Small electronics workshops still glue components and housing parts by hand. Beads come out uneven, and one person keeps up with one product. They need a benchtop four-axis dispensing robot with a camera. It finds each part, then lays glue on or round it, also at the foot of low walls on all four sides, so the glue outlet must turn to face each wall. An operator loads trays from the front and follows the work on a 24 inch monitor (VESA 100).

The robot works indoors, all day, where glue drips. Glue comes in 10 cc luer-lock barrels, 19 mm across, and air through a 6 mm tube. Present jigs use M4 screws on a 100 mm grid and two 5 mm pins 300 mm apart. A valve driver and a heater controller stand beside the robot.

The maker is a small machine builder. It sells 200 a year, can spend US$25,000 on tooling in all, and has two assemblers.

| Target | Value |
|---|---|
| Travel X, Y, Z | 500, 500, 100 mm; outlet 360° |
| Speed | 600, 600, 300 mm/s; 720°/s |
| Load | 10 kg on the table, 3 kg of tool |
| Repeatability at the outlet | 0.05 mm |
| Tray, all within reach of camera and outlet | 350 × 300 mm |
| Glued faces | up to 40 mm above the table; beside walls 10 mm high |
| Image | 0.02 mm a pixel or finer |
| Glue pressure | 5 bar |
| Supply | 220 V, 300 W |
| Emergency stop | category 1, IEC 60204-1; drive power off within 1 s |
| Bench area, table at either end, without monitor, bench units and cords | 1,000 × 1,000 mm |
| Height with monitor | 950 mm |
| Mass, complete | 90 kg |
| Build cost | US$4,500 |

---

**What the brief asks of each axis**

I take 3 m/s² as the working acceleration: 600 mm/s is then reached in 0.2 s and 60 mm. The table with its saddle comes to about 7 kg, so Y moves 17 kg with the full load. The head is about 10 kg and takes a 3 kg tool, so X moves 13 kg. Z lifts about 6.7 kg, tool included. These masses are estimates until the first robot is weighed.

**Who moves, the work or the bridge?**

| Choice | Taken | Rejected | Why it loses |
|---|---|---|---|
| Layout | Fixed bridge, moving table | Swinging arm | The far corner lies about 650 mm from its base; 1 arc minute of play is 0.19 mm there |
| | | Moving bridge | Moves about 26 kg and needs driving at both feet |
| X and Y drive | Toothed belt, 60 mm a turn | Ball screw, 20 mm lead | 1,800 rpm at 600 mm/s against 600 rpm, and two long screws to pay for |
| Z drive | Ball screw, 20 mm lead | Belt | A broken belt drops the tool |
| Glue barrel | Inside a hollow spindle | Beside the spindle | It would swing round the axis, toward camera and light |

The table overhangs the base at both ends of Y and sweeps 886 mm. The base is 770 mm wide. The posts stand outside it, so the whole width between them is free.

**Force against need**

| Axis | Needed | Drive gives |
|---|---|---|
| Y | 17 × 3 + 10 friction = 61 N | 100 N running, 195 N peak |
| X | 13 × 3 + 10 = 49 N | 100 N, 195 N |
| Z | 6.7 × (9.81 + 3) = 86 N | 170 N, 330 N |
| R | 3 kg disc of 50 mm radius, to 720°/s in 0.1 s: 0.00375 × 126 = 0.47 N m | 0.6 N m, 1.1 N m |

Y and X share a 2 N m stepper and a 20-tooth pulley: 2 / 0.00955 = 209 N at standstill, and I count on half of that at speed. Z has a 1.2 N m stepper. Its screw runs back under load, with 6.7 × 9.81 × 0.020 / 2π = 0.21 N m, so the motor carries a 1 N m power-off brake. R has a 0.4 N m stepper and a 3:1 belt.

At 6,400 steps a turn, one step is 60 / 6,400 = 0.009 mm on X and Y. That leaves room within 0.05 mm without encoders, which the cost aim would not bear easily.

**One belt axis, used twice**

Y and X have the same rails, blocks, motor, belt, idler, tension block and belt anchor. Two 15 mm profile rails stand 64 mm apart. One is set against a milled rib; the other is lined up by running the sled along. Both belt ends are clamped in a grooved anchor under the sled. Two polyurethane buffers stop each end, 3 mm beyond the working travel.

The Y module has a cover over its full length, and the saddle's risers reach round it, so drips land on the cover and not on the rails.

**A beam that hides its motor**

The beam is an H: rails in front of the web, motor and cables behind. The motor is 76 mm long and the web 8 mm thick, so the beam reaches 88 mm behind the rail seats and 4 mm stays free. In bending it is stiff: flanges alone give I = 2 × 125 × 4 × 57² = 3.25 million mm⁴, and 13 kg at mid-span sags it 0.005 mm.

Twist is its weak side. The head hangs about 125 mm ahead of the web: 13 × 9.81 × 0.125 = 16 N m. Carried as opposite forces of 140 N in the two flanges, that turns the beam about 0.5 mrad, or 0.16 mm at a needle 310 mm lower. The bolted ends reduce it. It repeats at each X position and can be calibrated out, but it must be measured.

**The head, built round its motor and its barrel**

The Z housing is a channel 114 mm wide and 80 mm deep inside. The 56.4 mm motor, centred 50 mm ahead of the rail seat, reaches 78.2 mm. Two ears pass beside the front cover to the tool plate.

The R spindle has a 19.5 mm bore for the 19 mm barrel and runs in two 25 × 37 × 7 bearings. A cranked needle keeps its tip on the R axis and leans 45°, so R aims it at each wall without moving the tip. The home flag is a half disc: the sensor tells on which side of home R stands, and R turns back the short way without winding up the valve's lead.

The camera sits beside the needle. Its 50 mm lens on a 20 mm extension tube gives 0.010 to 0.013 mm a pixel.

**What 200 a year pays for**

| Pieces | Material | Process | What it asks of the shape |
|---|---|---|---|
| Sides, fascia, Y channel, uprights, beam, Z housing, three covers | aluminium 6063-T6 | extruded, then machined | constant section with screw ports; only rail seats and their ribs are skimmed |
| Saddle, carriage, table, slide, tool plate, cross walls, small blocks | aluminium 6061-T6 | milled from plate | few set-ups; most features reached from two faces |
| Beam back, upright caps, floor tray | aluminium 5052-H32 | laser, tray also folded | flat patterns |
| Deck sheets, flags, clamp plates | stainless 304 | laser | flat |
| Rear panel, chain bracket | steel DC01 | laser, bracket also folded | powder coat, bare earth point |
| Spindle, valve holder, idler pins | stainless 303 | turned | seats cut in one chucking |
| Belt guard | PA12 | powder printed | no mould to pay for |

Nine extrusion dies take the tooling money; casting and moulding tools are left out. Rails, motors, screw, belts, bearings, supplies, drivers, PC, camera, valve and monitor are bought.

**Power, stop and cables**

A 48 V supply feeds the drivers, a 24 V supply the PC and the control board. The stop button works a safety relay. At once it sets the Z brake, vents the barrel and bars the valve, while X and Y ramp down in 0.2 s. After 0.5 s the drivers lose their enable, and a force-guided relay cuts the mains of the 48 V supply.

The regulator alone could give the barrel 7 bar, 2 more than the brief asks. The control board therefore reads the gauge and powers the air solenoid only up to 5 bar; above that, or without the gauge's signal, the barrel is vented.

The cables for bridge and head rise with the air tube inside the right upright; the monitor's lead runs up its rear. Those for the head go on through a chain on the beam. Its ends are set for a bend of 50 mm radius, five times the 10 mm loom; the links themselves allow 38 mm.

**Putting it together and getting back in**

Base frame, tray and electrics come first, then the Y module as a unit, then the bridge with its finished X axis. The Z axis, chain, tool plate, deck sheets, rear panel, table and monitor follow. Every unit on the tray is screwed from above and is reached with a deck sheet off. A new X or Y belt costs more work: its ends are clamped under the sled, which must come off.

**Check against the brief**

| Target | Verdict |
|---|---|
| Travel | Met: 500, 500, 100 mm and 360° |
| Speed and loads | To be tested at full speed; the forces suffice by the table above, at full motor current |
| Repeatability 0.05 mm | To be tested |
| Tray 350 × 300 mm | Met: centred on the table's width the camera covers 424 mm and the outlet 478 mm, and both cover its whole length of 380 mm |
| Faces to 40 mm, walls 10 mm | Met: needle reaches from the table up to 100 mm, camera is sharp to at least 50 mm; needle hub stands 18 mm above the tip |
| Image | Met for camera pixels up to 0.02 × 20 / 50 = 0.008 mm; the camera's order must state this limit |
| Glue at 5 bar | Limited to 5 bar by the control board; this limit, barrel, adapter and valve to be tested at 5 bar, and the last three before that with water at 1.5 × 5 = 7.5 bar, which also covers the regulator's 7 bar should the limit fail |
| 220 V, 300 W | Missed if every load draws its full current: 48 × 5.7 + 24 × 2.8 = 341 W before the supplies' own losses; mean draw to be tested. Motor currents, and which axes may run together, must be set to keep the full draw under 300 W; the force and cycle time left must be worked out |
| Stop | Mains of the 48 V supply off 0.5 s after the press, plus relay time. How long charged capacitors still feed the motors must be worked out, and a contact put in the 48 V line if that runs past 1 s; then to be tested |
| Bench area | Met without the guard: 896 × 886 mm |
| Height | Met: 856 mm |
| Mass | Met by estimate without the guard: 68 kg |
| Cost | Not costed; served by belts, steppers, shared axis parts and extrusions; parts and hours must be priced before release |
| Tooling US$25,000 | Not shown: nine dies may cost 25,000 / 9 = US$2,780 each; quotes are needed |
| 200 a year, two assemblers | Not shown: 100 robots each; the first build must be timed |
| Present jigs | M4 threads on a 100 mm grid and two 5 mm holes 300 mm apart are there; their offset must be checked on a jig |
| Barrel, air, monitor | Met: 19.5 mm bore for 19 mm, 6 mm push fitting, VESA 100 arm |
| All-day running | Not shown: rail and belt life must be worked out, motor and cabinet heat measured |

Trade-offs I accept, except where I say what must change:
- Without encoders a lost step shows only at the next homing; how often to home must be worked out.
- The needle comes right down to the table; one 4 mm shorter would miss thin boards without a jig under them. The lower edge of its leaning outlet touches the table in the last 0.5 mm of Z's travel, and the 3 mm of overtravel would bend it there. The control program must refuse heights at which it touches, and home Z before each tray, because after a lost step it still can.
- The valve's lead loops about 20 mm above the needle tip, by estimate, so a 40 mm face beside one at table level is in its way. The buyer must be asked whether such trays occur; if so, the lead must run higher.
- The camera misses an 18 mm strip at the table's right edge.
- With the table at the front, start and pause lie under it, and the stop button's head clears its edge by only 3.5 mm. All buttons must move out of the table's path, to the outside of the guard.
- The control board's plugs have their places but not yet their types; these must be chosen so that leads cannot be exchanged.
- The work space has no guard, and the user's risk assessment cannot stand in for one. It needs a guard with an interlocked front door on the safety relay; whether the door must stay locked through the 0.2 s ramp has to be worked out, and bench area, mass and cost checked again.

Open points, not yet in the model that follows:
- Its release waits for the guard, the moved buttons, the current settings, the 48 V discharge and the control board's plug types.

design.py (build123d, millimetres) builds the pieces and their assembly, and ends with product, the parts list, where each made piece names the folder of its shop programs. Its other words: bodies: what moves as one, the first standing still; joins: how the copies of a body hold; joints: a tree, each at 0 in the pose drawn; stops: copies that meet at the end of a range; loops: pins that close a linkage; couples: gears, screws, belts and cables; cables: drawn only; order: each copy with the way it comes from, and how far; show: about six seconds of the product at work; beside: lies by the product; limp: a chain's hinge; carries: the load of its use; yearly: how many are made in a year; spec: the ratings, loads, sizes and flows of such a product; drives: what moves each axis; tools: tool points with their payload; unit: two parts of one bought reducer or screw. Part 1 of 5:

FILE: design.py
"""Four-axis benchtop vision dispensing robot, 500 x 500 x 100 mm with a turning tool."""

import functools
import math

from build123d import *


# Metric threads and their holes
PITCH = {3: 0.5, 4: 0.7, 5: 0.8, 6: 1, 8: 1.25}
CORE = {3: 2.5, 4: 3.3, 5: 4.2, 6: 5, 8: 6.8}
CLEAR = {3: 3.4, 4: 4.5, 5: 5.5, 6: 6.6, 8: 9}
COUNTERBORE = {3: (6.5, 3.3), 4: (8, 4.4), 5: (10, 5.4)}
COUNTERSINK = 2.24  # head of ISO 10642, in diameters
LEAD_IN = 0.4
DIAMOND_LAND, DIAMOND_PLAY, DIAMOND_GRIP = 1, 0.04, 0.02  # of each pair of dowels, one is a diamond pin with an r6 shank

# Base
BASE_W, DECK_L, DECK_Z, FOOT_H = 770, 680, 190, 25
SIDE_X, END_Y = BASE_W / 2, DECK_L / 2
SIDE_WALL, SIDE_TOP_W, SIDE_TOP_T, SIDE_LEDGE = 5, 30, 10, 15
SIDE_FOOT_W, SIDE_FOOT_T = 55, 8
SLOT_X = 20  # T-slot for M5 nuts, from the outer face
DECK_T = 1.5
DECK_SEAT = DECK_Z - DECK_T
DECK_SCREW_Y = (-300, 0, 300)
DECK_SCREW_X = SIDE_X - SIDE_TOP_W - 8
BEARER_W, BEARER_H, BEARER_Y = 16, 50, (-210, 190)
BEARER_TOP = DECK_Z - SIDE_TOP_T
BEARER_SCREW_Z = (BEARER_TOP - 12, BEARER_TOP - BEARER_H + 12)
SIDE_PORTS = [(-8, FOOT_H + 10), (-8, DECK_Z - SIDE_TOP_T / 2)]  # screw ports for the rear panel
FOOT_D, FOOT_X, FOOT_Y = 44, 353, 317

# Fascia
FASCIA_WALL, CAP_T = 3, 5
FASCIA_L = BASE_W - 2 * CAP_T
NOSE_Y, NOSE_Z, FACE_Y = -50, 157, -28  # y from the front of the deck
OGEE_Z, OGEE_R = (121, 106), 20
SLOPE = math.degrees(math.atan2(DECK_Z - NOSE_Z, -NOSE_Y))
FASCIA_PORTS = [(NOSE_Y + 7, 142), (FACE_Y + 7, 88), (FACE_Y + 7, FOOT_H + 7)]
BUTTON_PITCH, STOP_X, BUTTON_HOLE = 59, 251, 22.3  # panel hole of IEC 60947-5-1
BUTTON_X = [STOP_X + k * BUTTON_PITCH for k in (-2, -1, 1)]
ROCKER_AT, ROCKER_HOLE = (265, 65), (30, 22)
FISH_T, FISH_Y, FISH_Z = 8, (-7, 15), (55, 115)  # joins end cap and side member

# Floor tray, rear panel and what they carry
SHEET_T = 1.5
TRAY_W, TRAY_T, TRAY_LIP, TRAY_LIP_W = 690, 2.5, 22, 650
TRAY_SCREWS = [(s * (TRAY_W / 2 - 7), y) for s in (-1, 1) for y in (-270, -90, 90, 270)]
TRAY_LIP_NUTS = [(x, FOOT_H + 14) for x in (-200, 200)]
UNIT_FOOT_T = 3  # each unit stands on a foot that is screwed down from above, beside the Y module
DRIVE_PSU, DRIVE_PSU_AT, DRIVE_PSU_HOLES = (115, 215, 30), (-255, 70), (127, 150)
LOGIC_PSU, LOGIC_PSU_AT, LOGIC_PSU_HOLES = (97, 129, 30), (-255, -130), (109, 78)
PC, PC_AT, PC_HOLES = (180, 125, 50), (-195, 270), (192, 100)
DRIVER, DRIVER_HOLES = (34, 118, 76), 108
DRIVER_AT = [(100 + 48 * k, 80) for k in range(4)]
RELAY_AT, RELAY_HOLES = (-125, 110), 66
SAFETY, SAFETY_AT, SAFETY_HOLES = (22.5, 100, 90), (-125, -10), 112
EARTH_BAR, EARTH_BAR_AT, EARTH_BAR_HOLES = (10, 84, 12), (-125, -145), 96
EARTH_WAYS = [(0, 8 * (4.5 - k)) for k in range(10)]
SOLENOID_AT, SOLENOID_HOLES = (270, 228), (34, 20)
BOARD, BOARD_CORNER, BOARD_AT, STANDOFF_H = (170, 110, 1.6), 3, (180, -130), 10
BOARD_HOLES = [(x, y) for x in (-80, 0, 80) for y in (-50, 50)]
BOARD_PLUGS = {"Y driver": (-66, 47), "X driver": (-49, 47), "Z driver": (-32, 47), "R driver": (-15, 47), "Y home": (12, 47), "X home": (27, 47), "Z signals": (45, 47), "R home": (63, 47),
               "24 V": (-66, -47), "relay": (-48, -47), "safety": (-30, -47), "start": (12, -47), "pause": (27, -47), "pressure": (45, -47),
               "PC": (-77, 10), "solenoid": (77, 26), "fan": (77, 10), "trigger": (77, -6), "light": (77, -22)}
EARTH_AT, PANEL_EARTH_AT, FASCIA_EARTH_AT, SIDE_EARTH_AT = (-315, 290), (-315, 100), (-300, -8), (358, 200)
DECK_EARTH_X, CHANNEL_EARTH_AT = 325, (-79, -100)
MAINS_TIE_X, MAINS_TIE_Y = 352, (130, -50, -200)
INLET_AT, INLET_HOLE = (-270, 100), (28, 32)
PC_WINDOW = (PC_AT[0], 60, 160, 24)
FAN_AT, FAN, FAN_HOLES = (90, 105), (80, 25), 71.5
SOCKET_AT, SOCKET_D = [(180, z) for z in (75, 110, 145)], 16
REGULATOR_AT, REGULATOR_D = (240, 125), 20
GAUGE_AT, GAUGE_HOLE, GAUGE_DEPTH = (240, 70), (30, 30), 28
AIR_INLET_AT, AIR_INLET_D = (300, 125), 14

# Belt axes X and Y share one layout: x across, y along the travel, z up from the rail seat
TRAVEL, OVERTRAVEL = 500, 3
REACH = TRAVEL / 2 + OVERTRAVEL
SLED_L, SLED_T, BUFFER_D, BUFFER_L = 120, 10, 15, 17
STOP_Y, STOP_T = REACH + SLED_L / 2 + BUFFER_L, 10
FLOOR_T = 8
RAIL_W, RAIL_H, RAIL_PITCH, RAIL_L, RAIL_X = 15, 12.5, 60, 650, 32  # 15 mm profile rail
SHOULDER = (3, 2)  # milled rib that the master rail is set against
RAIL_HOLES = [(s * RAIL_X, k * RAIL_PITCH) for s in (-1, 1) for k in range(-5, 6)]
BLOCK_W, BLOCK_L, BLOCK_H, BLOCK_HOLES, BLOCK_Y = 34, 57, 24, 26, 31
SLED_TOP = BLOCK_H + SLED_T
BUFFER_AT = (20, BLOCK_H + SLED_T / 2)  # a pair at each end stops 17 kg from 600 mm/s in under 3 mm
BUFFER_SEATS = [(s * BUFFER_AT[0], 0, BUFFER_AT[1]) for s in (-1, 1)]
PULLEY_Y, PULLEY_TEETH, BELT_PITCH, BELT_W, BELT_T, BELT_Z = 296, 20, 3, 15, 1.2, 2  # 3M belt
PULLEY_D, PULLEY_FLANGE = 18.34, 23
BELT_X = PULLEY_D / 2
WHEEL_Z, WHEEL_L = 0.5, 18
MOTOR_W, MOTOR_L, MOTOR_HOLES, MOTOR_PILOT, MOTOR_SHAFT = 56.4, 76, 47.14, 38.1, 8  # NEMA 23
MOTOR_SOCKET, SMALL_SOCKET, MOTOR_SOCKET_Z = (16, 7, 8), (12, 5, 6), 9  # keyed, near the rear end
TENSIONER, TENSION_SCREW_X, TENSION_PLAY = (40, 28, 10), 13, 12  # backed off, the belt goes over the flanges; it is set to 45 N a span
LUG_Y, LUG_L, JACK_L = -PULLEY_Y + 26, 10, 30
SMALL_BEARING, SMALL_SEAT = (6, 13, 5), 12.99  # 686, pressed in 0.01 tight
ANCHOR_X, ANCHOR_L, ANCHOR_SCREWS = -3, 44, [(2.5, -9), (2.5, 9)]
CLAMP_T, CLAMP_BITE, CLAMP_SCREW_Y, CLAMP_SCREW_Z = 1.5, 0.2, (-17, 0, 17), 20.4
FLAG_T, FLAG_SCREW_X, FLAG_SCREW_Y = 1, 8, SLED_L / 2 - 8
FLAG_TONGUE = 8.5  # trips the sensor 1.5 before the buffer, and is clear of it until the buffer has given 4.5
SENSOR_Z, SENSOR_HOLES, SENSOR_FLANGE = BLOCK_H - FLAG_T / 2, 20, 2
SENSOR_LEAD_AT, LEAD_HOLE = (-14, -STOP_Y + 9), 7

# Y axis and table
Y_SEAT = BEARER_TOP + FLOOR_T
MODULE_W, MODULE_H, MODULE_WALL_H, MODULE_LEDGE = 140, 47, 21, 18
MODULE_SCREW_X = MODULE_W / 2 + MODULE_LEDGE / 2
MODULE_PORT, COVER_PORT = (55, 13), (65, 40.5)
TABLE_W, TABLE_L, TABLE_T, TABLE_Z = 460, 380, 12, 250
TABLE_Y = -140
RISER_X, RISER_W, TABLE_SCREW_Y = 80, 16, 45
RISER_TOP = TABLE_Z - TABLE_T - Y_SEAT
SLED_DOWEL = 6
FIXTURE_PITCH = 100  # blind M4 threads and two reamed holes take clamps and jigs
FIXTURE_THREADS = [(FIXTURE_PITCH * i, FIXTURE_PITCH * (j - 1.5)) for i in range(-2, 3) for j in range(4)]
FIXTURE_DOWEL, FIXTURE_DOWELS = 5, [(s * 1.5 * FIXTURE_PITCH, 1.5 * FIXTURE_PITCH) for s in (-1, 1)]

# Bridge
UPRIGHT_W, UPRIGHT_D, UPRIGHT_CAP_T = 32, 125, 2
UPRIGHT_WALLS = (5, 3, 6)  # inner, outer, front and rear
UPRIGHT_Y = END_Y - UPRIGHT_D
BEAM_H, BEAM_Z, BEAM_FLANGE, BEAM_LIP = 118, 560, 4, 37
BEAM_TOP = BEAM_Z + BEAM_H / 2
X_SEAT = UPRIGHT_Y + BEAM_LIP
BEAM_BACK = X_SEAT - END_Y
WEB_Y, WEB_T = X_SEAT + FLOOR_T / 2, 12
BEAM_PORTS, PORT_THREAD = [(s * 48, z) for s in (-1, 1) for z in (-18, -74)], 18
FRAME_DOWEL, BEAM_DOWEL_X = 5, 20
BASE_BOLTS = [(y, z) for y in (234, 326) for z in (60, 150)]
BASE_DOWELS = [(WEB_Y, 60), (WEB_Y, 150)]
UPRIGHT_CAP_SCREW_Y = (WEB_Y, END_Y - 3)
X_COVER_H, X_COVER_T, X_COVER_SCREWS = 96, 3.5, (18.5, SIDE_X + 24)
BACK_SCREWS = [(s * 52, y) for s in (-1, 1) for y in (-360, -120, 120, 360)]
X_STOP_W, X_STOP_T, X_STOP_SCREW = 56, 20, (14, 6)
EAR_X, EAR_TOP, CARRIAGE_SCREWS, CARRIAGE_DOWEL_Y = (49.5, 54, 61), 52, (55.5, 42), 25
WAY_Y, WAY_Z, WAY_X = 298, (108, 537), 345  # cable way through the right upright and the beam
WAY_WINDOW, BEAM_WINDOW = (40, 50, 8), (36, 30, 8)
MONITOR_TIE_X, MONITOR_TIE_Z = UPRIGHT_W / 2, (200, 480)
CHAIN_H, CHAIN_W, CHAIN_WALL, CHAIN_PITCH, CHAIN_PIN = 20, 35, 2, 26, 9
CHAIN_KINK, CHAIN_SWING = 30, (-1, 40)  # how far a link is turned on the next in the bend, and how far it can turn
CHAIN_R = CHAIN_PITCH / 2 / math.sin(math.radians(CHAIN_KINK / 2))
CHAIN_RUN, CHAIN_AT_REST = 24, 13
CHAIN_END_X, CHAIN_BAR_X = 309, 15
CHAIN_BEND_X = CHAIN_END_X - CHAIN_RUN * CHAIN_PITCH
CHAIN_FOOT = CHAIN_H / 2 + 1
CHAIN_Z = BEAM_TOP + CHAIN_FOOT
CHAIN_SCREW_Y, CHAIN_BRACKET_W, CHAIN_BRACKET_T = 7, 60, 3

# Z axis: x across, y up from the middle of the slide, z toward the operator from the rail seat
HEAD_X, SLIDE_Z = -REACH, 552
Z_SEAT = X_SEAT - EAR_TOP - FLOOR_T
Z_TRAVEL, Z_UP = 100, 28
Z_DOWN = Z_TRAVEL + 2 * OVERTRAVEL - Z_UP
HEAD_W, HEAD_D, HEAD_WALL, HEAD_TOP, HEAD_CAP_T, HEAD_FOOT_T = 114, 80, 4, 218, 9, 18
BULKHEAD_Y = Z_UP + SLED_L / 2 + BUFFER_L
HEAD_FLOOR = -(Z_DOWN + SLED_L / 2 + BUFFER_L)
HEAD_BOTTOM = HEAD_FLOOR - HEAD_FOOT_T
WALL_PAD, WALL_SCREW_X, WALL_DOWEL_X, WALL_GAP = (13, 38), (18, 26), 34, 0.5  # the cross walls stand on the milled floor, clear of the sides
Z_RAIL_L, Z_RAIL_Y = 230, (Z_UP - Z_DOWN) / 2
Z_RAIL_HOLES = [Z_RAIL_Y + k * RAIL_PITCH for k in (-1.5, -0.5, 0.5, 1.5)]
Z_COVER_W, Z_COVER_T = 88, 4
Z_COVER_UPPER, Z_COVER_LOWER = (17, HEAD_TOP - 6.5), (26, HEAD_BOTTOM + 4)  # its screws; the lower pair is free of the tool plate when that is raised
SCREW_Z, SCREW_D, SCREW_LEAD = 50, 12, 20  # ball screw
Z_MOTOR_L, BRAKE = 56, (42, 34)
THRUST_BEARING, THRUST_Y, THRUST_SPACER_L = (8, 22, 7), 50, 4  # 608
THRUST_SHIM = (16, 21.9, 0.2)  # DIN 988, chosen so that the retainer nips the outer rings by 0.02 to 0.07
THRUST_BLOCK, THRUST_SCREWS, RETAINER_SCREWS, RETAINER_T = (60, 30), (48, 16), (36, 16), 2
FLOATING_SEAT = (13.01, 6)  # the lower bearing slides in this, with 1 of room under it
COUPLING = (20, 25)
COUPLING_Y = BULKHEAD_Y - COUPLING[1]
NUT_D, NUT_PCD, NUT_FLANGE_T = 24, 32, 8
NUT_BRACKET, NUT_BRACKET_SCREWS = (56, 30, 32), (44, 16)
NUT_Y = -SLED_L / 2 + NUT_BRACKET[1]
Z_BUFFER_X, Z_SENSOR_X, Z_LEAD_AT = -36, 34, (43, 42)
SLIDE_W, Z_EAR_T, Z_EAR_HEAD, Z_EAR_SCREW_Y = 91, 6, (15.5, 176, 10), (-40, 0, 40)
Z_EAR_DOWEL_Y, PLATE_DOWEL_Y = (-20, 20), (-70, 70)
HEAD_WAY, HEAD_WAY_D = (20, CHAIN_Z + 2 * CHAIN_R - SLIDE_Z), 24  # cable hole in the housing's back
CHAIN_BRACKET_SCREWS = [(x, 148) for x in (-20, 20)]
TOP_CAP_SCREW_X, TOP_TIE_AT = 40, (-10, 25)

# Tool plate, camera and R axis
PLATE_W, PLATE_Y, PLATE_T, PLATE_Z = 144, (-193, 119), 10, HEAD_D + 12
PLATE_FRONT = PLATE_Z + PLATE_T
PLATE_SCREW_X, PLATE_SCREW_Y = 55, [-80 + 40 * k for k in range(5)]
CAMERA_X, CAMERA_Y, CAMERA_OUT, CAMERA_W = -38, -45, 83, 29
CAMERA_ROW_X, CAMERA_ROW_Y = 25, [58 - 17.5 * k for k in range(7)]
CAMERA_FOOT, CAMERA_FOOT_Y, CAMERA_SLOT = (68, 50, 8), -42, 26
CHEEK_T, CHEEK_H, CHEEK_SCREW_Y = 6, 28, 8
LENS_D, LENS_L, LIGHT_W = 30, 67, 40
EXTENSION_L = 20  # with it the 50 mm lens is sharp 120 to 150 from its front, at 0.010 to 0.013 mm a pixel
LENS_NOSE, LIGHT_SCREW_Z = (27, 8), -4  # the light turns on this until its set screw is tight
TOOL_ROW_X, TOOL_ROW_Y = 38, [-42 - 23 * k for k in range(6)]
PLATE_TIE_AT = (-40, 72)
VALVE_TIE_AT = (-29, -120)  # behind the R motor; the valve's lead leaves it to the left, in a loop that follows R both ways
LOOM_BOX, LOOM_BOX_AT, LOOM_BOX_HOLES = (18, 32, 22), (PLATE_TIE_AT[0], 40), 39
R_X, R_Y, R_OUT = 11, -116, 34
R_HOUSING_D, R_HOUSING_H, R_LIP_D, R_LIP_T = 42, 68, 34, 2
R_BEARING = (25, 37, 7)  # 6805
WAVE_WASHER, WAVE_FREE, WAVE_SEAT = (32, 36.6, 1), 1.8, 37.2
R_BACK_SCREWS = [(x, z) for x in (-12, 12) for z in (-16, -54)]
R_DOWEL_Z = (-16, -54)
SIGHT, SIGHT_Z = (42, 10), -33  # window through housing, spacers and spindle; it shows the glue and the luer joint with R at home
R_TOP_SCREWS = [(x, y) for x in (-16, 16) for y in (18, 28)]
R_PLATE_T, R_CENTRES = 4, 48.3  # for a 180 belt
R_SLOT, R_SLOT_IN = 5, 4  # the motor slides 4 toward the spindle to take the belt over its flange
R_TEETH, R_BELT_PITCH, R_BELT_W, R_BELT_T = (20, 60), 2, 6, 0.7
R_PULLEY_D = [round(n * R_BELT_PITCH / math.pi - 0.51, 2) for n in R_TEETH]
R_MOTOR_W, R_MOTOR_L, R_MOTOR_HOLES, R_MOTOR_PILOT, R_MOTOR_SHAFT = 42, 40, 31, 22, 5  # NEMA 17
R_FLAG_Z, R_FLAG_R, R_NUT_D, R_NUT_H, R_THREAD, R_PIN_AT = 20, 28, 32, 6, 24, (0, 15)
GUARD_WALL, GUARD_ROOM, GUARD_BORE, GUARD_TOP, GUARD_SCREWS = 2, 1.5, 37, 17, [(-9, 28), (9, 28)]
SPINDLE_BORE, SPINDLE_SHOULDER, R_ABUTMENT = 19.5, 27, 28.4
SPINDLE_SEAT = R_LIP_T - R_HOUSING_H
TOOL_FLANGE, TOOL_PCD, TOOL_PIN = (38, 4), 31, 2  # tool flange: pilot 19.5 H7, four M3 and a 2 pin
TOOL_PIN_HOLE = 2.2  # in the holder: the pilot centres it and the pin only clocks it
TOOL_SCREWS, TOOL_PIN_AT = [(TOOL_PCD / 2 * math.cos(a), TOOL_PCD / 2 * math.sin(a)) for a in map(math.radians, range(45, 360, 90))], (TOOL_PCD / 2, 0)
SPINDLE_END = -R_HOUSING_H - 1 - TOOL_FLANGE[1]
HOLDER_D, HOLDER_T, HOLDER_TOP, HOLDER_END, PILOT_PLAY = 23, 2.5, SPINDLE_END + 8, -84, 0.01
VALVE_D, VALVE_SCREW_Z, NOZZLE_Z, NEEDLE_CRANK = 12, HOLDER_END + 4, -111, 4  # at the foot of Z's working travel the outlet is level with the table
SYRINGE_D, SYRINGE_TOP, LUER_Z = 19, 38, -50  # 10 cc barrel with a luer lock

# Monitor, light controller and bench units
MONITOR, MONITOR_AT, MONITOR_DEPTH, VESA = (552, 318), (640, 100, 697), 48, 100
ARM_Z, ARM_SCREW_Z = 495, (458, 554)
DIMMER, DIMMER_Z, DIMMER_SCREW = (62, 70, 162), 299, 66
JET_DRIVER, JET_DRIVER_AT, BENCH_TURN = (320, 450, 118), (715, 216, 6), -10
HEATER, HEATER_BACK = (272, 300, 120), 140
KEYBOARD, KEYBOARD_AT = (274, 125), (527, -258, 0)
MOUSE_AT = (552, -350, 0)

UP, DOWN, RIGHT, LEFT, REAR, FRONT = (0, 0, 1), (0, 0, -1), (1, 0, 0), (-1, 0, 0), (0, 1, 0), (0, -1, 0)
ON_FLOOR, HANGING = (Align.CENTER, Align.CENTER, Align.MIN), (Align.CENTER, Align.CENTER, Align.MAX)
CUT = Mode.SUBTRACT


# Features. "out" points out of the face that a hole enters.

def seats(points, out):
    """A place at each point, with its z along out."""
    return [Plane(p, x_dir=REAR if abs(out[0]) > 0.9 else RIGHT, z_dir=out).location for p in points]


def grid(dx, dy, x=0, y=0):
    return [(x + i * dx / 2, y + j * dy / 2) for i in (-1, 1) for j in (-1, 1)]


def level(points, z):
    return [(x, y, z) for x, y in points]


def slab(x0, x1, y0, y1, z0, z1, mode=Mode.ADD):
    with Locations(((x0 + x1) / 2, (y0 + y1) / 2, (z0 + z1) / 2)):
        Box(abs(x1 - x0), abs(y1 - y0), abs(z1 - z0), mode=mode)


def rod(d, z0, z1, at=((0, 0),), mode=Mode.ADD):
    with Locations(*level(at, min(z0, z1))):
        Cylinder(d / 2, abs(z1 - z0), align=ON_FLOOR, mode=mode)


def boss(points, out, d, height):
    with Locations(*seats(points, out)):
        Cylinder(d / 2, height, align=ON_FLOOR)


def drill(points, out, d, depth, mouth=0):
    """Plain holes, with a 90 degree mouth of that diameter."""
    with Locations(*seats(points, out)):
        Cylinder(d / 2, depth, align=HANGING, mode=CUT)
        if mouth:
            Cone(0, mouth / 2, mouth / 2, align=HANGING, mode=CUT)


def pointed(points, out, d, depth, mouth=0):
    """Blind holes that end in the drill's point."""
    drill(points, out, d, depth, mouth)
    with Locations(*seats([Vector(p) - Vector(out) * depth for p in points], out)):
        Cone(0, d / 2, 0.3 * d, align=HANGING, mode=CUT)


def tap(points, out, m, grip):
    """Blind threads for screws that go in by grip."""
    drill(points, out, m, grip + 1.5 * PITCH[m])
    pointed(points, out, CORE[m], grip + 3.5 * PITCH[m])


def dowel_holes(points, out, d):
    """Reamed, for half of a pin two diameters long."""
    pointed(points, out, d, d + 1.5, d + 2 * LEAD_IN)


def countersink(points, out, m, depth):
    drill(points, out, CLEAR[m], depth, COUNTERSINK * m)


def counterbore(points, out, m, depth):
    drill(points, out, CLEAR[m], depth)
    drill(points, out, *COUNTERBORE[m])


def outline(corners):
    """A face through corners (u, v), or (u, v, radius) where they are rounded."""
    face = Face(Wire.make_polygon([c[:2] for c in corners]))
    for corner in corners:
        if len(corner) > 2:
            face = face.fillet_2d(corner[2], [face.vertices().sort_by_distance(corner[:2])[0]])
    return face if face.normal_at().Z > 0 else -face


def both_sides(half):
    return half + [(-c[0], *c[1:]) for c in reversed(half)]


def turned(profile):
    """Revolves (diameter, z) corners about z."""
    revolve(Plane.XZ * outline([(d / 2, z) for d, z in profile]), Axis.Z)


# Base

def side_section():
    """The right side member, seen from the front; x = 0 is its outer face."""
    under, foot = DECK_Z - SIDE_TOP_T, FOOT_H + SIDE_FOOT_T
    with BuildSketch() as section:
        add(outline([(0, FOOT_H, 1), (0, DECK_Z, 1), (-SIDE_TOP_W, DECK_Z), (-SIDE_TOP_W, DECK_SEAT), (-SIDE_TOP_W - SIDE_LEDGE, DECK_SEAT), (-SIDE_TOP_W - SIDE_LEDGE, under, 1),
                     (-SIDE_WALL, under), (-SIDE_WALL, foot), (-SIDE_FOOT_W, foot, 1), (-SIDE_FOOT_W, FOOT_H)]))
        with Locations(SIDE_PORTS[0]):
            Circle(5)
        with Locations((-SLOT_X, DECK_Z - 1)):
            Rectangle(6, 2, mode=CUT)
        with Locations((-SLOT_X, DECK_Z - 4.2)):
            RectangleRounded(10, 4.4, 0.5, mode=CUT)
    return section.sketch


def side_member(cable_way):
    section = Plane.XZ * side_section()
    with BuildPart() as side:
        extrude(section, amount=END_Y, both=True)
        drill([(0, y, z) for y in BEARER_Y for z in BEARER_SCREW_Z], RIGHT, CLEAR[6], SIDE_WALL)
        drill([(0, y, z) for y, z in BASE_BOLTS], RIGHT, CLEAR[8], SIDE_WALL)
        drill([(0, y, z) for y, z in BASE_DOWELS], RIGHT, FRAME_DOWEL, SIDE_WALL, FRAME_DOWEL + 2 * LEAD_IN)
        countersink([(0, FISH_Y[1] - END_Y, z) for z in FISH_Z], RIGHT, 4, SIDE_WALL)
        drill([(DECK_SCREW_X - SIDE_X, y, DECK_SEAT) for y in DECK_SCREW_Y], UP, 3, SIDE_TOP_T)
        drill([(x - SIDE_X, y, FOOT_H) for x, y in TRAY_SCREWS if x > 0], DOWN, 4, SIDE_FOOT_T)
        drill([(FOOT_X - SIDE_X, y, FOOT_H) for y in (-FOOT_Y, FOOT_Y)], DOWN, 8, SIDE_FOOT_T)
        tap([(x, END_Y, z) for x, z in SIDE_PORTS], REAR, 4, 6.5)
        drill([(SIDE_EARTH_AT[0] - SIDE_X, SIDE_EARTH_AT[1], FOOT_H)], DOWN, CLEAR[4], SIDE_FOOT_T)
        if cable_way:
            with BuildSketch(Plane.YZ):
                with Locations((WAY_Y, WAY_Z[0])):
                    RectangleRounded(*WAY_WINDOW)
            extrude(amount=-SIDE_WALL, mode=CUT)
        else:
            drill([(MAINS_TIE_X - SIDE_X, y, FOOT_H) for y in MAINS_TIE_Y], DOWN, 3, SIDE_FOOT_T)
    return side.part


def make_right_side():
    return side_member(cable_way=True)


def make_left_side():
    plain = side_member(cable_way=False)
    with BuildPart() as side:
        add(plain)
        mirror(about=Plane.YZ, mode=Mode.REPLACE)
    return side.part


def make_bearer():
    """Flat bar on edge between the side members; z = 0 is its top."""
    half = SIDE_X - SIDE_WALL
    with BuildPart() as bearer:
        Box(2 * half, BEARER_W, BEARER_H, align=HANGING)
        for s in (-1, 1):
            tap([(s * half, 0, z - BEARER_TOP) for z in BEARER_SCREW_Z], (s, 0, 0), 6, 11)
        tap([(s * MODULE_SCREW_X, 0, 0) for s in (-1, 1)], UP, 6, 11.5)
    return bearer.part


def fascia_outline():
    return outline([(0, FOOT_H), (0, DECK_Z), (NOSE_Y, NOSE_Z, 4), (NOSE_Y, OGEE_Z[0], OGEE_R), (FACE_Y, OGEE_Z[1], OGEE_R), (FACE_Y, FOOT_H, 4)])


def fascia_section():
    """Sloping button strip, nose, ogee and flat face; open at the back."""
    with BuildSketch() as section:
        add(fascia_outline())
        offset(amount=-FASCIA_WALL, mode=CUT)
        with Locations((0, FOOT_H + FASCIA_WALL)):
            Rectangle(4 * FASCIA_WALL, DECK_Z - FOOT_H - FASCIA_WALL - 9, align=(Align.CENTER, Align.MIN), mode=CUT)
        with Locations(*FASCIA_PORTS):
            Circle(4.8)
    return section.sketch


def on_slope(x):
    """A place in the middle of the button strip."""
    return Pos(x, NOSE_Y / 2, (DECK_Z + NOSE_Z) / 2) * Rot(SLOPE, 0, 0)


def make_fascia():
    section = Plane.YZ * fascia_section()
    with BuildPart() as fascia:
        extrude(section, amount=FASCIA_L / 2, both=True)
        with Locations(*[on_slope(x) for x in (*BUTTON_X, STOP_X)]):
            Cylinder(BUTTON_HOLE / 2, 2 * FASCIA_WALL + 1, mode=CUT)
        with BuildSketch(Plane.XZ.offset(-FACE_Y)):
            with Locations(ROCKER_AT):
                RectangleRounded(*ROCKER_HOLE, 2.2)
        extrude(amount=-FASCIA_WALL, mode=CUT)
        drill([(*FASCIA_EARTH_AT, FOOT_H)], DOWN, CLEAR[4], FASCIA_WALL)
        for s in (-1, 1):
            tap([(s * FASCIA_L / 2, y, z) for y, z in FASCIA_PORTS], (s, 0, 0), 4, 7)
    return fascia.part


def end_cap(s):
    """Closes the fascia's end; x = 0 is its inner face."""
    with BuildPart() as cap:
        extrude(Plane.YZ * fascia_outline(), amount=CAP_T, dir=(s, 0, 0))
        countersink([(s * CAP_T, y, z) for y, z in FASCIA_PORTS + [(FISH_Y[0], z) for z in FISH_Z]], (s, 0, 0), 4, CAP_T)
    return cap.part


def make_right_end_cap():
    return end_cap(1)


def make_left_end_cap():
    return end_cap(-1)


def make_fish_plate():
    pitch_y, pitch_z = FISH_Y[1] - FISH_Y[0], FISH_Z[1] - FISH_Z[0]
    with BuildPart() as plate:
        with BuildSketch():
            RectangleRounded(pitch_y + 14, pitch_z + 14, 3)
            with GridLocations(pitch_y, pitch_z, 2, 2):
                Circle(4 / 2, mode=CUT)
        extrude(amount=FISH_T)
    return plate.part


DECK_EDGES = (MODULE_W / 2 + 0.3, SIDE_X - SIDE_TOP_W - 0.3)


def make_deck_sheet():
    """Polished sheet on one side of the Y module; x = 0 is the middle of the base."""
    with BuildPart() as sheet:
        with BuildSketch():
            with Locations((sum(DECK_EDGES) / 2, 0)):
                RectangleRounded(DECK_EDGES[1] - DECK_EDGES[0], DECK_L - 0.6, 1)
            with Locations(*[(x, y) for x in (MODULE_SCREW_X, DECK_SCREW_X) for y in DECK_SCREW_Y]):
                Circle(CLEAR[3] / 2, mode=CUT)
            with Locations((DECK_EARTH_X, 0)):
                Circle(4 / 2, mode=CUT)
        extrude(amount=DECK_T)
    return sheet.part


def pair(at, pitch):
    return [(at[0], at[1] + s * pitch / 2) for s in (-1, 1)]


TRAY_NUTS = [*grid(*DRIVE_PSU_HOLES, *DRIVE_PSU_AT), *grid(*LOGIC_PSU_HOLES, *LOGIC_PSU_AT), *grid(*PC_HOLES, *PC_AT), *grid(*SOLENOID_HOLES, *SOLENOID_AT),
             *[p for at in DRIVER_AT for p in pair(at, DRIVER_HOLES)], *pair(RELAY_AT, RELAY_HOLES), *pair(SAFETY_AT, SAFETY_HOLES), *pair(EARTH_BAR_AT, EARTH_BAR_HOLES)]
TRAY_STANDOFFS = [(BOARD_AT[0] + x, BOARD_AT[1] + y) for x, y in BOARD_HOLES]
CLINCH_HOLE, STANDOFF_HOLE = 5.4, 4.2
TRAY_FLAT_Y = END_Y - 2 * TRAY_T


def tray_floor():
    with BuildSketch() as floor:
        RectangleRounded(TRAY_W, 2 * TRAY_FLAT_Y - 4, 3)
        Rectangle(TRAY_LIP_W, 2 * TRAY_FLAT_Y)
        for points, d in ((TRAY_SCREWS, CLEAR[4]), (TRAY_NUTS, CLINCH_HOLE), (TRAY_STANDOFFS, STANDOFF_HOLE), ([EARTH_AT], 4)):
            with Locations(*points):
                Circle(d / 2, mode=CUT)
        with Locations((0, -270)), GridLocations(24, 0, 16, 1):  # air intake
            SlotOverall(60, 5, rotation=90, mode=CUT)
    return floor.sketch


def bend_and_leg(y, length):
    """Section of a lip that bends up from a floor, whose top is v = 0, to an outer face at u = y."""
    inner, start = y - math.copysign(TRAY_T, y), y - math.copysign(2 * TRAY_T + 1, y)
    return outline([(start, -TRAY_T), (y, -TRAY_T, 2 * TRAY_T), (y, length), (inner, length), (inner, 0, TRAY_T), (start, 0)])


def make_floor_tray():
    """Carries the electrics; z = 0 is its top."""
    floor = tray_floor()
    with BuildPart() as tray:
        extrude(floor, amount=-TRAY_T)
        for s in (-1, 1):
            extrude(Plane.YZ * bend_and_leg(s * END_Y, TRAY_LIP), amount=TRAY_LIP_W / 2, both=True)
        drill([(x, END_Y, z - FOOT_H) for x, z in TRAY_LIP_NUTS], REAR, CLINCH_HOLE, TRAY_T)
    return tray.part


REAR_SCREWS = [(s * (SIDE_X + x), z) for s in (-1, 1) for x, z in SIDE_PORTS] + TRAY_LIP_NUTS


def make_rear_panel():
    """Drawn flat: its y is the height above the bench."""
    with BuildPart() as panel:
        with BuildSketch():
            with Locations((0, (DECK_Z + FOOT_H) / 2)):
                RectangleRounded(BASE_W, DECK_Z - FOOT_H, 2)
            for points, d in ((REAR_SCREWS + grid(FAN_HOLES, FAN_HOLES, *FAN_AT), CLEAR[4]), (SOCKET_AT, SOCKET_D + 0.3), ([REGULATOR_AT], REGULATOR_D + 0.3), ([AIR_INLET_AT], AIR_INLET_D + 0.3),
                              ([PANEL_EARTH_AT], 4)):
                with Locations(*points):
                    Circle(d / 2, mode=CUT)
            for at, hole in ((INLET_AT, INLET_HOLE), (GAUGE_AT, GAUGE_HOLE)):
                with Locations(at):
                    RectangleRounded(*hole, 2.2, mode=CUT)
            with Locations(PC_WINDOW[:2]):
                RectangleRounded(*PC_WINDOW[2:], 3, mode=CUT)
            for k in range(-4, 5):  # fan grille
                with Locations((FAN_AT[0], FAN_AT[1] + 8 * k)):
                    SlotOverall(2 * round(math.sqrt(38 ** 2 - (8 * k) ** 2)), 5, mode=CUT)
        extrude(amount=SHEET_T)
    return panel.part


# Pieces that the belt axes share

def rail_shoulder(x, side):
    """The rib on that side of the rail at x. Of two rails only one has it; the other is lined up by running the sled along."""
    with Locations((x + side * (RAIL_W + SHOULDER[0]) / 2, SHOULDER[1] / 2)):
        Rectangle(*SHOULDER)


def drive_holes():
    """The holes that rails, motor, idler and sensor lead need in the floor of a belt axis."""
    tapped = RAIL_HOLES + grid(MOTOR_HOLES, MOTOR_HOLES, 0, PULLEY_Y) + [(s * TENSION_SCREW_X, y) for s in (-1, 1) for y in (-PULLEY_Y, LUG_Y)]
    drill(level(tapped, 0), UP, 4, FLOOR_T)
    drill([(0, PULLEY_Y, -FLOOR_T)], DOWN, MOTOR_PILOT + 0.1, FLOOR_T, MOTOR_PILOT + 1)
    drill([(*SENSOR_LEAD_AT, 0)], UP, LEAD_HOLE, FLOOR_T)
    extrude(Pos(0, -PULLEY_Y) * slot(TENSION_PLAY, 10.2), amount=-FLOOR_T, mode=CUT)


def slot(centres, width, rotation=90):
    with BuildSketch() as shape:
        SlotCenterToCenter(centres, width, rotation)
    return shape.sketch


def block_screws(rail_x):
    return [p for x in rail_x for s in (-1, 1) for p in grid(BLOCK_HOLES, BLOCK_HOLES, x, s * BLOCK_Y)]


def flag_screws(x, end):
    return [(x + s * FLAG_SCREW_X, end * FLAG_SCREW_Y) for s in (-1, 1)]


def sled_holes():
    counterbore(level(block_screws((-RAIL_X, RAIL_X)) + ANCHOR_SCREWS, SLED_TOP), UP, 4, SLED_T)
    drill(level(flag_screws(0, -1), SLED_TOP), UP, 3, SLED_T)


def stop_holes():
    """For the buffers and the home sensor, in a face at y = 0 that looks along +y."""
    tap(BUFFER_SEATS, REAR, 4, 5)
    tap([(0, 0, SENSOR_Z + s * SENSOR_HOLES / 2) for s in (-1, 1)], REAR, 3, 6)


def make_tension_block():
    """Slides behind the floor and carries the idler pin; z = 0 is the face on the floor."""
    w, length, t = TENSIONER
    with BuildPart() as block:
        with BuildSketch():
            RectangleRounded(w, length, 2)
            with GridLocations(2 * TENSION_SCREW_X, 0, 2, 1):
                SlotCenterToCenter(TENSION_PLAY, CLEAR[4], 90, mode=CUT)
        extrude(amount=-t)
        drill([(0, 0, 0)], UP, 8, t, 8 + 2 * LEAD_IN)
    return block.part


def make_jack_lug():
    w, _, t = TENSIONER
    with BuildPart() as lug:
        with BuildSketch():
            RectangleRounded(w, LUG_L, 2)
            with GridLocations(2 * TENSION_SCREW_X, 0, 2, 1):
                Circle(CLEAR[4] / 2, mode=CUT)
        extrude(amount=-t)
        drill([(0, LUG_L / 2, -t / 2)], REAR, 4, LUG_L)
    return lug.part


IDLER_SEAT, IDLER_TOP = WHEEL_Z + 1, WHEEL_Z + WHEEL_L


def make_idler_pin():
    """Pressed 0.03 tight into the tension block; its collar runs in the floor's slot."""
    end, top, journal = -FLOOR_T - TENSIONER[2], IDLER_TOP - 0.3, SMALL_BEARING[0]
    with BuildPart() as pin:
        turned([(0, end), (7.2, end), (8.03, end + LEAD_IN), (8.03, -FLOOR_T), (10, -FLOOR_T), (10, 0), (8, 0), (8, IDLER_SEAT), (journal, IDLER_SEAT), (journal, top - 0.3), (journal - 0.6, top), (0, top)])
        tap([(0, 0, top)], UP, 4, 8)
    return pin.part


def spacer(bore, outside, length):
    with BuildPart() as ring:
        with BuildSketch():
            Circle(outside / 2)
            Circle(bore / 2, mode=CUT)
        extrude(amount=length)
    return ring.part


def make_idler_spacer():
    return spacer(6.1, 8, IDLER_TOP - IDLER_SEAT - 2 * SMALL_BEARING[2])


ANCHOR_FACE, ANCHOR_STEP = BELT_X + BELT_T - CLAMP_BITE, BELT_Z + BELT_W + 0.5
TOOTH_W, TOOTH_H, TOOTH_GROOVES = 1.8, 1.2, [((k - 6.5) * BELT_PITCH, ANCHOR_STEP / 2 - 0.2) for k in range(14)]


def make_belt_anchor():
    """Its grooves take the teeth of both ends of the belt, which the clamp plate squeezes; the sled is screwed to it from above."""
    with BuildPart() as anchor:
        slab(ANCHOR_X, ANCHOR_FACE, -ANCHOR_L / 2, ANCHOR_L / 2, IDLER_SEAT, BLOCK_H)
        slab(BELT_X, ANCHOR_FACE, -ANCHOR_L / 2, ANCHOR_L / 2, IDLER_SEAT, ANCHOR_STEP, CUT)
        with BuildSketch(Plane.YZ.offset(BELT_X)):
            with Locations(*TOOTH_GROOVES):
                SlotOverall(ANCHOR_STEP, TOOTH_W, rotation=90)
        extrude(amount=-TOOTH_H, mode=CUT)
        tap(level(ANCHOR_SCREWS, BLOCK_H), UP, 4, 8.5)
        drill([(ANCHOR_FACE, y, CLAMP_SCREW_Z) for y in CLAMP_SCREW_Y], RIGHT, 3, ANCHOR_FACE - ANCHOR_X)
    return anchor.part


def make_clamp_plate():
    """Drawn flat: its y is the height above the rail seat."""
    top = BLOCK_H - 0.2
    with BuildPart() as plate:
        with BuildSketch():
            with Locations((0, (top + IDLER_SEAT) / 2)):
                RectangleRounded(ANCHOR_L, top - IDLER_SEAT, 1.5)
            with Locations(*[(y, CLAMP_SCREW_Z) for y in CLAMP_SCREW_Y]):
                Circle(CLEAR[3] / 2, mode=CUT)
        extrude(amount=CLAMP_T)
    return plate.part


def make_home_flag():
    """Its tongue reaches past the end of the sled, which is y = 0."""
    back = FLAG_SCREW_Y - SLED_L / 2
    with BuildPart() as flag:
        with BuildSketch():
            add(outline(both_sides([(13, back - 5, 2), (13, 0, 2), (4, 0, 1), (4, FLAG_TONGUE, 1)])))
            with Locations((0, back)), GridLocations(2 * FLAG_SCREW_X, 0, 2, 1):
                Circle(CLEAR[3] / 2, mode=CUT)
        extrude(amount=FLAG_T)
    return flag.part


# Y axis

def channel_section():
    half, ledge = MODULE_W / 2, DECK_SEAT - Y_SEAT
    with BuildSketch() as section:
        add(outline(both_sides([(half + MODULE_LEDGE, -FLOOR_T, 1), (half + MODULE_LEDGE, ledge), (half, ledge), (half, MODULE_WALL_H, 1), (half - 4, MODULE_WALL_H, 1), (half - 4, -3, 1), (43, -3, 1), (43, 0)])))
        rail_shoulder(RAIL_X, 1)
        for s in (-1, 1):
            with Locations((s * MODULE_PORT[0], MODULE_PORT[1])):
                Circle(5)
                Rectangle(4, MODULE_PORT[1] + 3, align=(Align.CENTER, Align.MAX))
    return section.sketch


def make_y_channel():
    section, ledge = Plane.XZ * channel_section(), DECK_SEAT - Y_SEAT
    with BuildPart() as channel:
        extrude(section, amount=STOP_Y, both=True)
        drive_holes()
        countersink([(s * MODULE_SCREW_X, y, ledge) for s in (-1, 1) for y in BEARER_Y], UP, 6, FLOOR_T + ledge)
        drill([(s * MODULE_SCREW_X, y, ledge) for s in (-1, 1) for y in DECK_SCREW_Y], UP, 3, FLOOR_T + ledge)
        drill([(*CHANNEL_EARTH_AT, ledge)], UP, 4, FLOOR_T + ledge)
        for end in (-1, 1):
            tap([(s * MODULE_PORT[0], end * STOP_Y, MODULE_PORT[1]) for s in (-1, 1)], (0, end, 0), 5, 11.5)
    return channel.part


def y_cover_section():
    half, bead = MODULE_W / 2, COVER_PORT[1] - 4
    return outline(both_sides([(half, MODULE_H, 2), (half, bead, 2), (half - 9, bead, 2), (half - 9, MODULE_H - 3.5, 2)]))


def make_y_cover():
    with BuildPart() as cover:
        extrude(Plane.XZ * y_cover_section(), amount=STOP_Y, both=True)
        for end in (-1, 1):
            tap([(s * COVER_PORT[0], end * STOP_Y, COVER_PORT[1]) for s in (-1, 1)], (0, end, 0), 3, 5.5)
    return cover.part


def make_y_end_plate():
    """y = 0 is its inner face."""
    with BuildPart() as plate:
        extrude(Plane.XZ * outline(both_sides([(MODULE_W / 2, -FLOOR_T), (MODULE_W / 2, MODULE_H, 2)])), amount=STOP_T, dir=FRONT)
        for (x, z), m in ((MODULE_PORT, 5), (COVER_PORT, 3)):
            counterbore([(s * x, -STOP_T, z) for s in (-1, 1)], FRONT, m, STOP_T)
        stop_holes()
    return plate.part


TABLE_SCREWS = grid(2 * RISER_X, 2 * TABLE_SCREW_Y)
TABLE_DOWELS = [(-RISER_X, 0), (RISER_X, 0)]


def make_saddle():
    """Its two risers reach round the Y cover to the table."""
    inner, outer = RISER_X - RISER_W / 2, RISER_X + RISER_W / 2
    with BuildPart() as saddle:
        slab(-outer, outer, -SLED_L / 2, SLED_L / 2, BLOCK_H, RISER_TOP)
        slab(-inner, inner, -SLED_L / 2, SLED_L / 2, SLED_TOP, RISER_TOP, CUT)
        sled_holes()
        tap(level(TABLE_SCREWS, RISER_TOP), UP, 5, 9.5)
        pointed(level(TABLE_DOWELS, RISER_TOP), UP, SLED_DOWEL, 9, SLED_DOWEL + 2 * LEAD_IN)
    return saddle.part


def make_table():
    with BuildPart() as table:
        with BuildSketch():
            RectangleRounded(TABLE_W, TABLE_L, 3)
        extrude(amount=TABLE_T)
        counterbore(level(TABLE_SCREWS, TABLE_T), UP, 5, TABLE_T)
        drill(level(TABLE_DOWELS, TABLE_T), UP, SLED_DOWEL, TABLE_T)
        tap(level(FIXTURE_THREADS, TABLE_T), UP, 4, 6.5)
        pointed(level(FIXTURE_DOWELS, TABLE_T), UP, FIXTURE_DOWEL, 8)
    return table.part


# Bridge and X axis

def upright_section():
    """The right upright, seen from above; x = 0 is its inner face."""
    inner, outer, end = UPRIGHT_WALLS
    with BuildSketch() as section:
        with Locations((UPRIGHT_W / 2, UPRIGHT_Y + UPRIGHT_D / 2)):
            RectangleRounded(UPRIGHT_W, UPRIGHT_D, 1)
        for y0, y1 in ((UPRIGHT_Y + end, WEB_Y - WEB_T / 2), (WEB_Y + WEB_T / 2, END_Y - end)):
            with Locations((inner, y0)):
                RectangleRounded(UPRIGHT_W - inner - outer, y1 - y0, 1, align=Align.MIN, mode=CUT)
    return section.sketch


UPRIGHT_TOP = BEAM_TOP - UPRIGHT_CAP_T
BEAM_BOLTS = [(X_SEAT - z, BEAM_Z - x) for x, z in BEAM_PORTS]
BEAM_DOWELS = [(WEB_Y, BEAM_Z + s * BEAM_DOWEL_X) for s in (-1, 1)]
DIMMER_SCREW_Z = [DIMMER_Z + s * DIMMER_SCREW for s in (-1, 1)]


def upright(equipped):
    section, (inner, outer, end) = Pos(0, 0, FOOT_H) * upright_section(), UPRIGHT_WALLS
    with BuildPart() as post:
        extrude(section, amount=UPRIGHT_TOP - FOOT_H)
        drill([(0, y, z) for y, z in BASE_BOLTS + BEAM_BOLTS], LEFT, CLEAR[8], inner)
        drill([(UPRIGHT_W, y, z) for y, z in BASE_BOLTS + BEAM_BOLTS], RIGHT, 14, outer)  # the bolts go in through these
        pointed([(0, y, z) for y, z in BASE_DOWELS + BEAM_DOWELS], LEFT, FRAME_DOWEL, 6.5, FRAME_DOWEL + 2 * LEAD_IN)
        drill([(X_COVER_SCREWS[1] - SIDE_X, UPRIGHT_Y, BEAM_Z + s * X_COVER_SCREWS[0]) for s in (-1, 1)], FRONT, 4, end)
        tap([(UPRIGHT_W / 2, y, UPRIGHT_TOP) for y in UPRIGHT_CAP_SCREW_Y], UP, 3, 7)
        if equipped:
            tap([(UPRIGHT_W, WEB_Y, z) for z in ARM_SCREW_Z], RIGHT, 6, 10)
            tap([(UPRIGHT_W, WEB_Y, z) for z in DIMMER_SCREW_Z], RIGHT, 4, 6)
            drill([(UPRIGHT_W, WAY_Y, DIMMER_Z)], RIGHT, 14, outer)
            drill([(MONITOR_TIE_X, END_Y, z) for z in MONITOR_TIE_Z], REAR, 3, end)
            with BuildSketch(Plane.YZ):
                with Locations(*[(WAY_Y, z) for z in WAY_Z]):
                    RectangleRounded(*WAY_WINDOW)
            extrude(amount=inner, mode=CUT)
    return post.part


def make_right_upright():
    return upright(equipped=True)


def make_left_upright():
    plain = upright(equipped=False)
    with BuildPart() as post:
        add(plain)
        mirror(about=Plane.YZ, mode=Mode.REPLACE)
    return post.part


def make_upright_cap():
    middle = UPRIGHT_Y + UPRIGHT_D / 2
    with BuildPart() as cap:
        with BuildSketch():
            RectangleRounded(UPRIGHT_W, UPRIGHT_D, 1)
            with Locations(*[(0, y - middle) for y in UPRIGHT_CAP_SCREW_Y]):
                Circle(CLEAR[3] / 2, mode=CUT)
        extrude(amount=UPRIGHT_CAP_T)
    return cap.part


def beam_section():
    """An H: rails in front of the web, motor and cables behind it."""
    half, inside = BEAM_H / 2, BEAM_H / 2 - BEAM_FLANGE
    with BuildSketch() as section:
        for s in (-1, 1):
            add(outline([(0, 0), (s * inside, 0, 3), (s * inside, BEAM_LIP, 1), (s * half, BEAM_LIP, 1.5), (s * half, BEAM_BACK, 1), (s * (inside - 7), BEAM_BACK, 1), (s * (inside - 7), BEAM_PORTS[1][1]),
                         (s * inside, BEAM_PORTS[1][1]), (s * inside, -FLOOR_T), (0, -FLOOR_T)]))
            with Locations((s * (inside - 3.5), -FLOOR_T - 5)):
                Rectangle(7, 10)
        rail_shoulder(RAIL_X, 1)
        with Locations(*BEAM_PORTS):
            Circle(7.5)
            Circle(CORE[8] / 2, mode=CUT)
    return section.sketch


def on_beam_top(x, y):
    return (-BEAM_H / 2, x, X_SEAT - y)


CHAIN_END_SCREWS = [(CHAIN_END_X - CHAIN_BAR_X, WAY_Y + s * CHAIN_SCREW_Y) for s in (-1, 1)]

X_STOP_SCREWS = grid(2 * X_STOP_SCREW[0], 2 * (STOP_Y + X_STOP_SCREW[1]))


def make_beam():
    section = Plane.XZ * beam_section()
    with BuildPart() as beam:
        extrude(section, amount=SIDE_X, both=True)
        drive_holes()
        drill(level(X_STOP_SCREWS, 0), UP, CLEAR[4], FLOOR_T)
        tap(level(BACK_SCREWS, BEAM_BACK), DOWN, 3, 4.5)
        for end in (-1, 1):
            drill([(x, end * SIDE_X, z) for x, z in BEAM_PORTS], (0, end, 0), 8, PORT_THREAD)
            pointed([(s * BEAM_DOWEL_X, end * SIDE_X, -FLOOR_T / 2) for s in (-1, 1)], (0, end, 0), FRAME_DOWEL, 6.5, FRAME_DOWEL + 2 * LEAD_IN)
        drill([on_beam_top(*p) for p in CHAIN_END_SCREWS], LEFT, CLEAR[4], BEAM_FLANGE)
        with BuildSketch(Plane.YZ.offset(-BEAM_H / 2)):
            with Locations(on_beam_top(WAY_X, WAY_Y)[1:]):
                RectangleRounded(*BEAM_WINDOW)
        extrude(amount=BEAM_FLANGE, mode=CUT)
    return beam.part


def crowned(width, thick, bevel, edge):
    """Section of a cover strip: flat behind, with a long bevel at each edge in front."""
    return outline(both_sides([(width / 2, 0), (width / 2, edge, 1), (width / 2 - bevel, thick, 40)]))


def x_cover_section():
    return crowned(X_COVER_H, X_COVER_T, 17, 2)


def make_x_cover():
    with BuildPart() as cover:
        extrude(Plane.XZ * x_cover_section(), amount=SIDE_X + UPRIGHT_W, both=True)
        drill(level(grid(2 * X_COVER_SCREWS[0], 2 * X_COVER_SCREWS[1]), X_COVER_T), UP, CLEAR[4], X_COVER_T)
    return cover.part


def make_beam_back():
    with BuildPart() as back:
        with BuildSketch():
            RectangleRounded(BEAM_H, BASE_W - 0.6, 1.5)
            with Locations(*BACK_SCREWS):
                Circle(CLEAR[3] / 2, mode=CUT)
            with Locations((0, PULLEY_Y - 50)), GridLocations(0, 12, 1, 7):  # vents by the motor
                SlotOverall(60, 4, mode=CUT)
        extrude(amount=SHEET_T)
    return back.part


def make_x_stop():
    """y = 0 is its inner face."""
    with BuildPart() as stop:
        slab(-X_STOP_W / 2, X_STOP_W / 2, -X_STOP_T, 0, 0, BEAM_LIP - 0.5)
        tap([(s * X_STOP_SCREW[0], -X_STOP_SCREW[1], 0) for s in (-1, 1)], DOWN, 4, 8)
        stop_holes()
    return stop.part


CARRIAGE_TAPS = grid(2 * CARRIAGE_SCREWS[0], 2 * CARRIAGE_SCREWS[1])
CARRIAGE_DOWELS = [(s * CARRIAGE_SCREWS[0], s * CARRIAGE_DOWEL_Y) for s in (-1, 1)]


def make_carriage():
    """Its two ears come forward through the slots above and below the X cover."""
    inner, neck, head = EAR_X
    with BuildPart() as carriage:
        section = outline(both_sides([(neck, BLOCK_H), (neck, BEAM_LIP + 1), (head, BEAM_LIP + 1), (head, EAR_TOP), (inner, EAR_TOP), (inner, SLED_TOP)]))
        extrude(Plane.XZ * section, amount=SLED_L / 2, both=True)
        sled_holes()
        tap(level(CARRIAGE_TAPS, EAR_TOP), UP, 5, 8)
        pointed(level(CARRIAGE_DOWELS, EAR_TOP), UP, SLED_DOWEL, 9, SLED_DOWEL + 2 * LEAD_IN)
    return carriage.part


CHAIN_SHELF = BEAM_TOP + 2 * CHAIN_R
CHAIN_BRACKET_OUT, CHAIN_BRACKET_DROP = WAY_Y + CHAIN_W / 2 + 3.5 - Z_SEAT - FLOOR_T, 32
CHAIN_BRACKET_HOLES = [(CHAIN_BEND_X + CHAIN_PITCH + CHAIN_BAR_X - HEAD_X, WAY_Y + s * CHAIN_SCREW_Y - Z_SEAT - FLOOR_T) for s in (-1, 1)]
CHAIN_TIE_HOLES, TIE_HOLE = [(6, WAY_Y + s * 13 - Z_SEAT - FLOOR_T) for s in (-1, 1)], 5  # the cables are tied down where they leave the chain


def make_chain_bracket():
    """y = 0 lies on the back of the Z housing, z = 0 is the shelf for the chain."""
    t = CHAIN_BRACKET_T
    with BuildPart() as bracket:
        section = outline([(0, -CHAIN_BRACKET_DROP), (0, 0, 2 * t), (CHAIN_BRACKET_OUT, 0), (CHAIN_BRACKET_OUT, -t), (t, -t, t), (t, -CHAIN_BRACKET_DROP)])
        extrude(Plane.YZ * section, amount=CHAIN_BRACKET_W / 2, both=True)
        drill(level(CHAIN_BRACKET_HOLES, 0), UP, CLEAR[4], t)
        drill(level(CHAIN_TIE_HOLES, 0), UP, TIE_HOLE, t)
        drill([(x, 0, y + SLIDE_Z - CHAIN_SHELF) for x, y in CHAIN_BRACKET_SCREWS], FRONT, CLEAR[4], t)
    return bracket.part


# Z axis

def housing_section():
    half = HEAD_W / 2
    with BuildSketch() as section:
        add(outline(both_sides([(half, -FLOOR_T, 2), (half, HEAD_D, 1.5), (half - HEAD_WALL, HEAD_D, 0.5), (half - HEAD_WALL, 0)])))
        rail_shoulder(0, -1)
    return section.sketch


def on_carriage(points):
    """Points of the carriage, as they lie on the Z housing."""
    return [(y, BEAM_Z - SLIDE_Z - x) for x, y in points]


WALL_Y = (BULKHEAD_Y + STOP_T / 2, HEAD_BOTTOM + HEAD_FOOT_T / 2)
WALL_SCREWS = [(s * x, y) for y in WALL_Y for s in (-1, 1) for x in WALL_SCREW_X]
WALL_DOWELS = [(s * WALL_DOWEL_X, y) for y in WALL_Y for s in (-1, 1)]


def make_z_housing():
    section = Plane.XZ.offset(-HEAD_TOP) * housing_section()
    with BuildPart() as housing:
        extrude(section, amount=HEAD_TOP - HEAD_BOTTOM, dir=FRONT)
        drill(level([(0, y) for y in Z_RAIL_HOLES] + CHAIN_BRACKET_SCREWS, 0), UP, 4, FLOOR_T)
        countersink(level(on_carriage(CARRIAGE_TAPS), 0), UP, 5, FLOOR_T)
        drill(level(on_carriage(CARRIAGE_DOWELS), 0), UP, SLED_DOWEL, FLOOR_T)
        drill([(*HEAD_WAY, 0)], UP, HEAD_WAY_D, FLOOR_T)
        drill(level(WALL_SCREWS, 0), UP, CLEAR[4], FLOOR_T)
        drill(level(WALL_DOWELS, 0), UP, FRAME_DOWEL, FLOOR_T)
        tap([(s * TOP_CAP_SCREW_X, HEAD_TOP, -FLOOR_T / 2) for s in (-1, 1)], REAR, 4, 7.5)
    return housing.part


def z_cover_section():
    return crowned(Z_COVER_W, Z_COVER_T, 14, 1.8)


Z_COVER_SCREWS = [(s * x, y) for s in (-1, 1) for x, y in (Z_COVER_UPPER, Z_COVER_LOWER)]


def make_z_cover():
    with BuildPart() as cover:
        extrude(Plane.XZ.offset(-HEAD_TOP) * z_cover_section(), amount=HEAD_TOP - HEAD_BOTTOM, dir=FRONT)
        drill(level(Z_COVER_SCREWS, Z_COVER_T), UP, CLEAR[3], Z_COVER_T)
    return cover.part


TOP_LUG = (Z_COVER_UPPER[0] + 6, 11, 8)  # half width, height and depth


def make_top_cap():
    """y = 0 is its underside; the lug takes the cover's screws."""
    half, high, deep = TOP_LUG
    with BuildPart() as cap:
        with BuildSketch(Plane.XZ):
            with Locations((0, (HEAD_D + Z_COVER_T - FLOOR_T) / 2)):
                RectangleRounded(HEAD_W, HEAD_D + Z_COVER_T + FLOOR_T, 2)
        extrude(amount=-HEAD_CAP_T)
        slab(-half, half, -high, 0, HEAD_D - deep, HEAD_D)
        drill([(s * Z_COVER_UPPER[0], Z_COVER_UPPER[1] - HEAD_TOP, HEAD_D) for s in (-1, 1)], UP, 3, deep)
        drill([(s * TOP_CAP_SCREW_X, HEAD_CAP_T, -FLOOR_T / 2) for s in (-1, 1)], REAR, CLEAR[4], HEAD_CAP_T)
        drill([(TOP_TIE_AT[0], HEAD_CAP_T, TOP_TIE_AT[1])], REAR, 3, HEAD_CAP_T)
    return cap.part


def housing_wall(thick):
    """A cross wall of the Z housing, from y = 0 up. It bridges the rail's rib on two pads, which are dowelled and screwed to the floor."""
    half, (inner, outer) = HEAD_W / 2 - HEAD_WALL - WALL_GAP, WALL_PAD
    extrude(Plane.XZ * outline(both_sides([(outer, 0), (half, 1.5), (half, HEAD_D)])), amount=thick, dir=REAR)
    extrude(Plane.XZ * slot(2 * inner - 14, 14, 0), amount=thick, dir=REAR, mode=CUT)
    tap([(s * x, thick / 2, 0) for s in (-1, 1) for x in WALL_SCREW_X], DOWN, 4, 8)
    dowel_holes([(s * WALL_DOWEL_X, thick / 2, 0) for s in (-1, 1)], DOWN, FRAME_DOWEL)
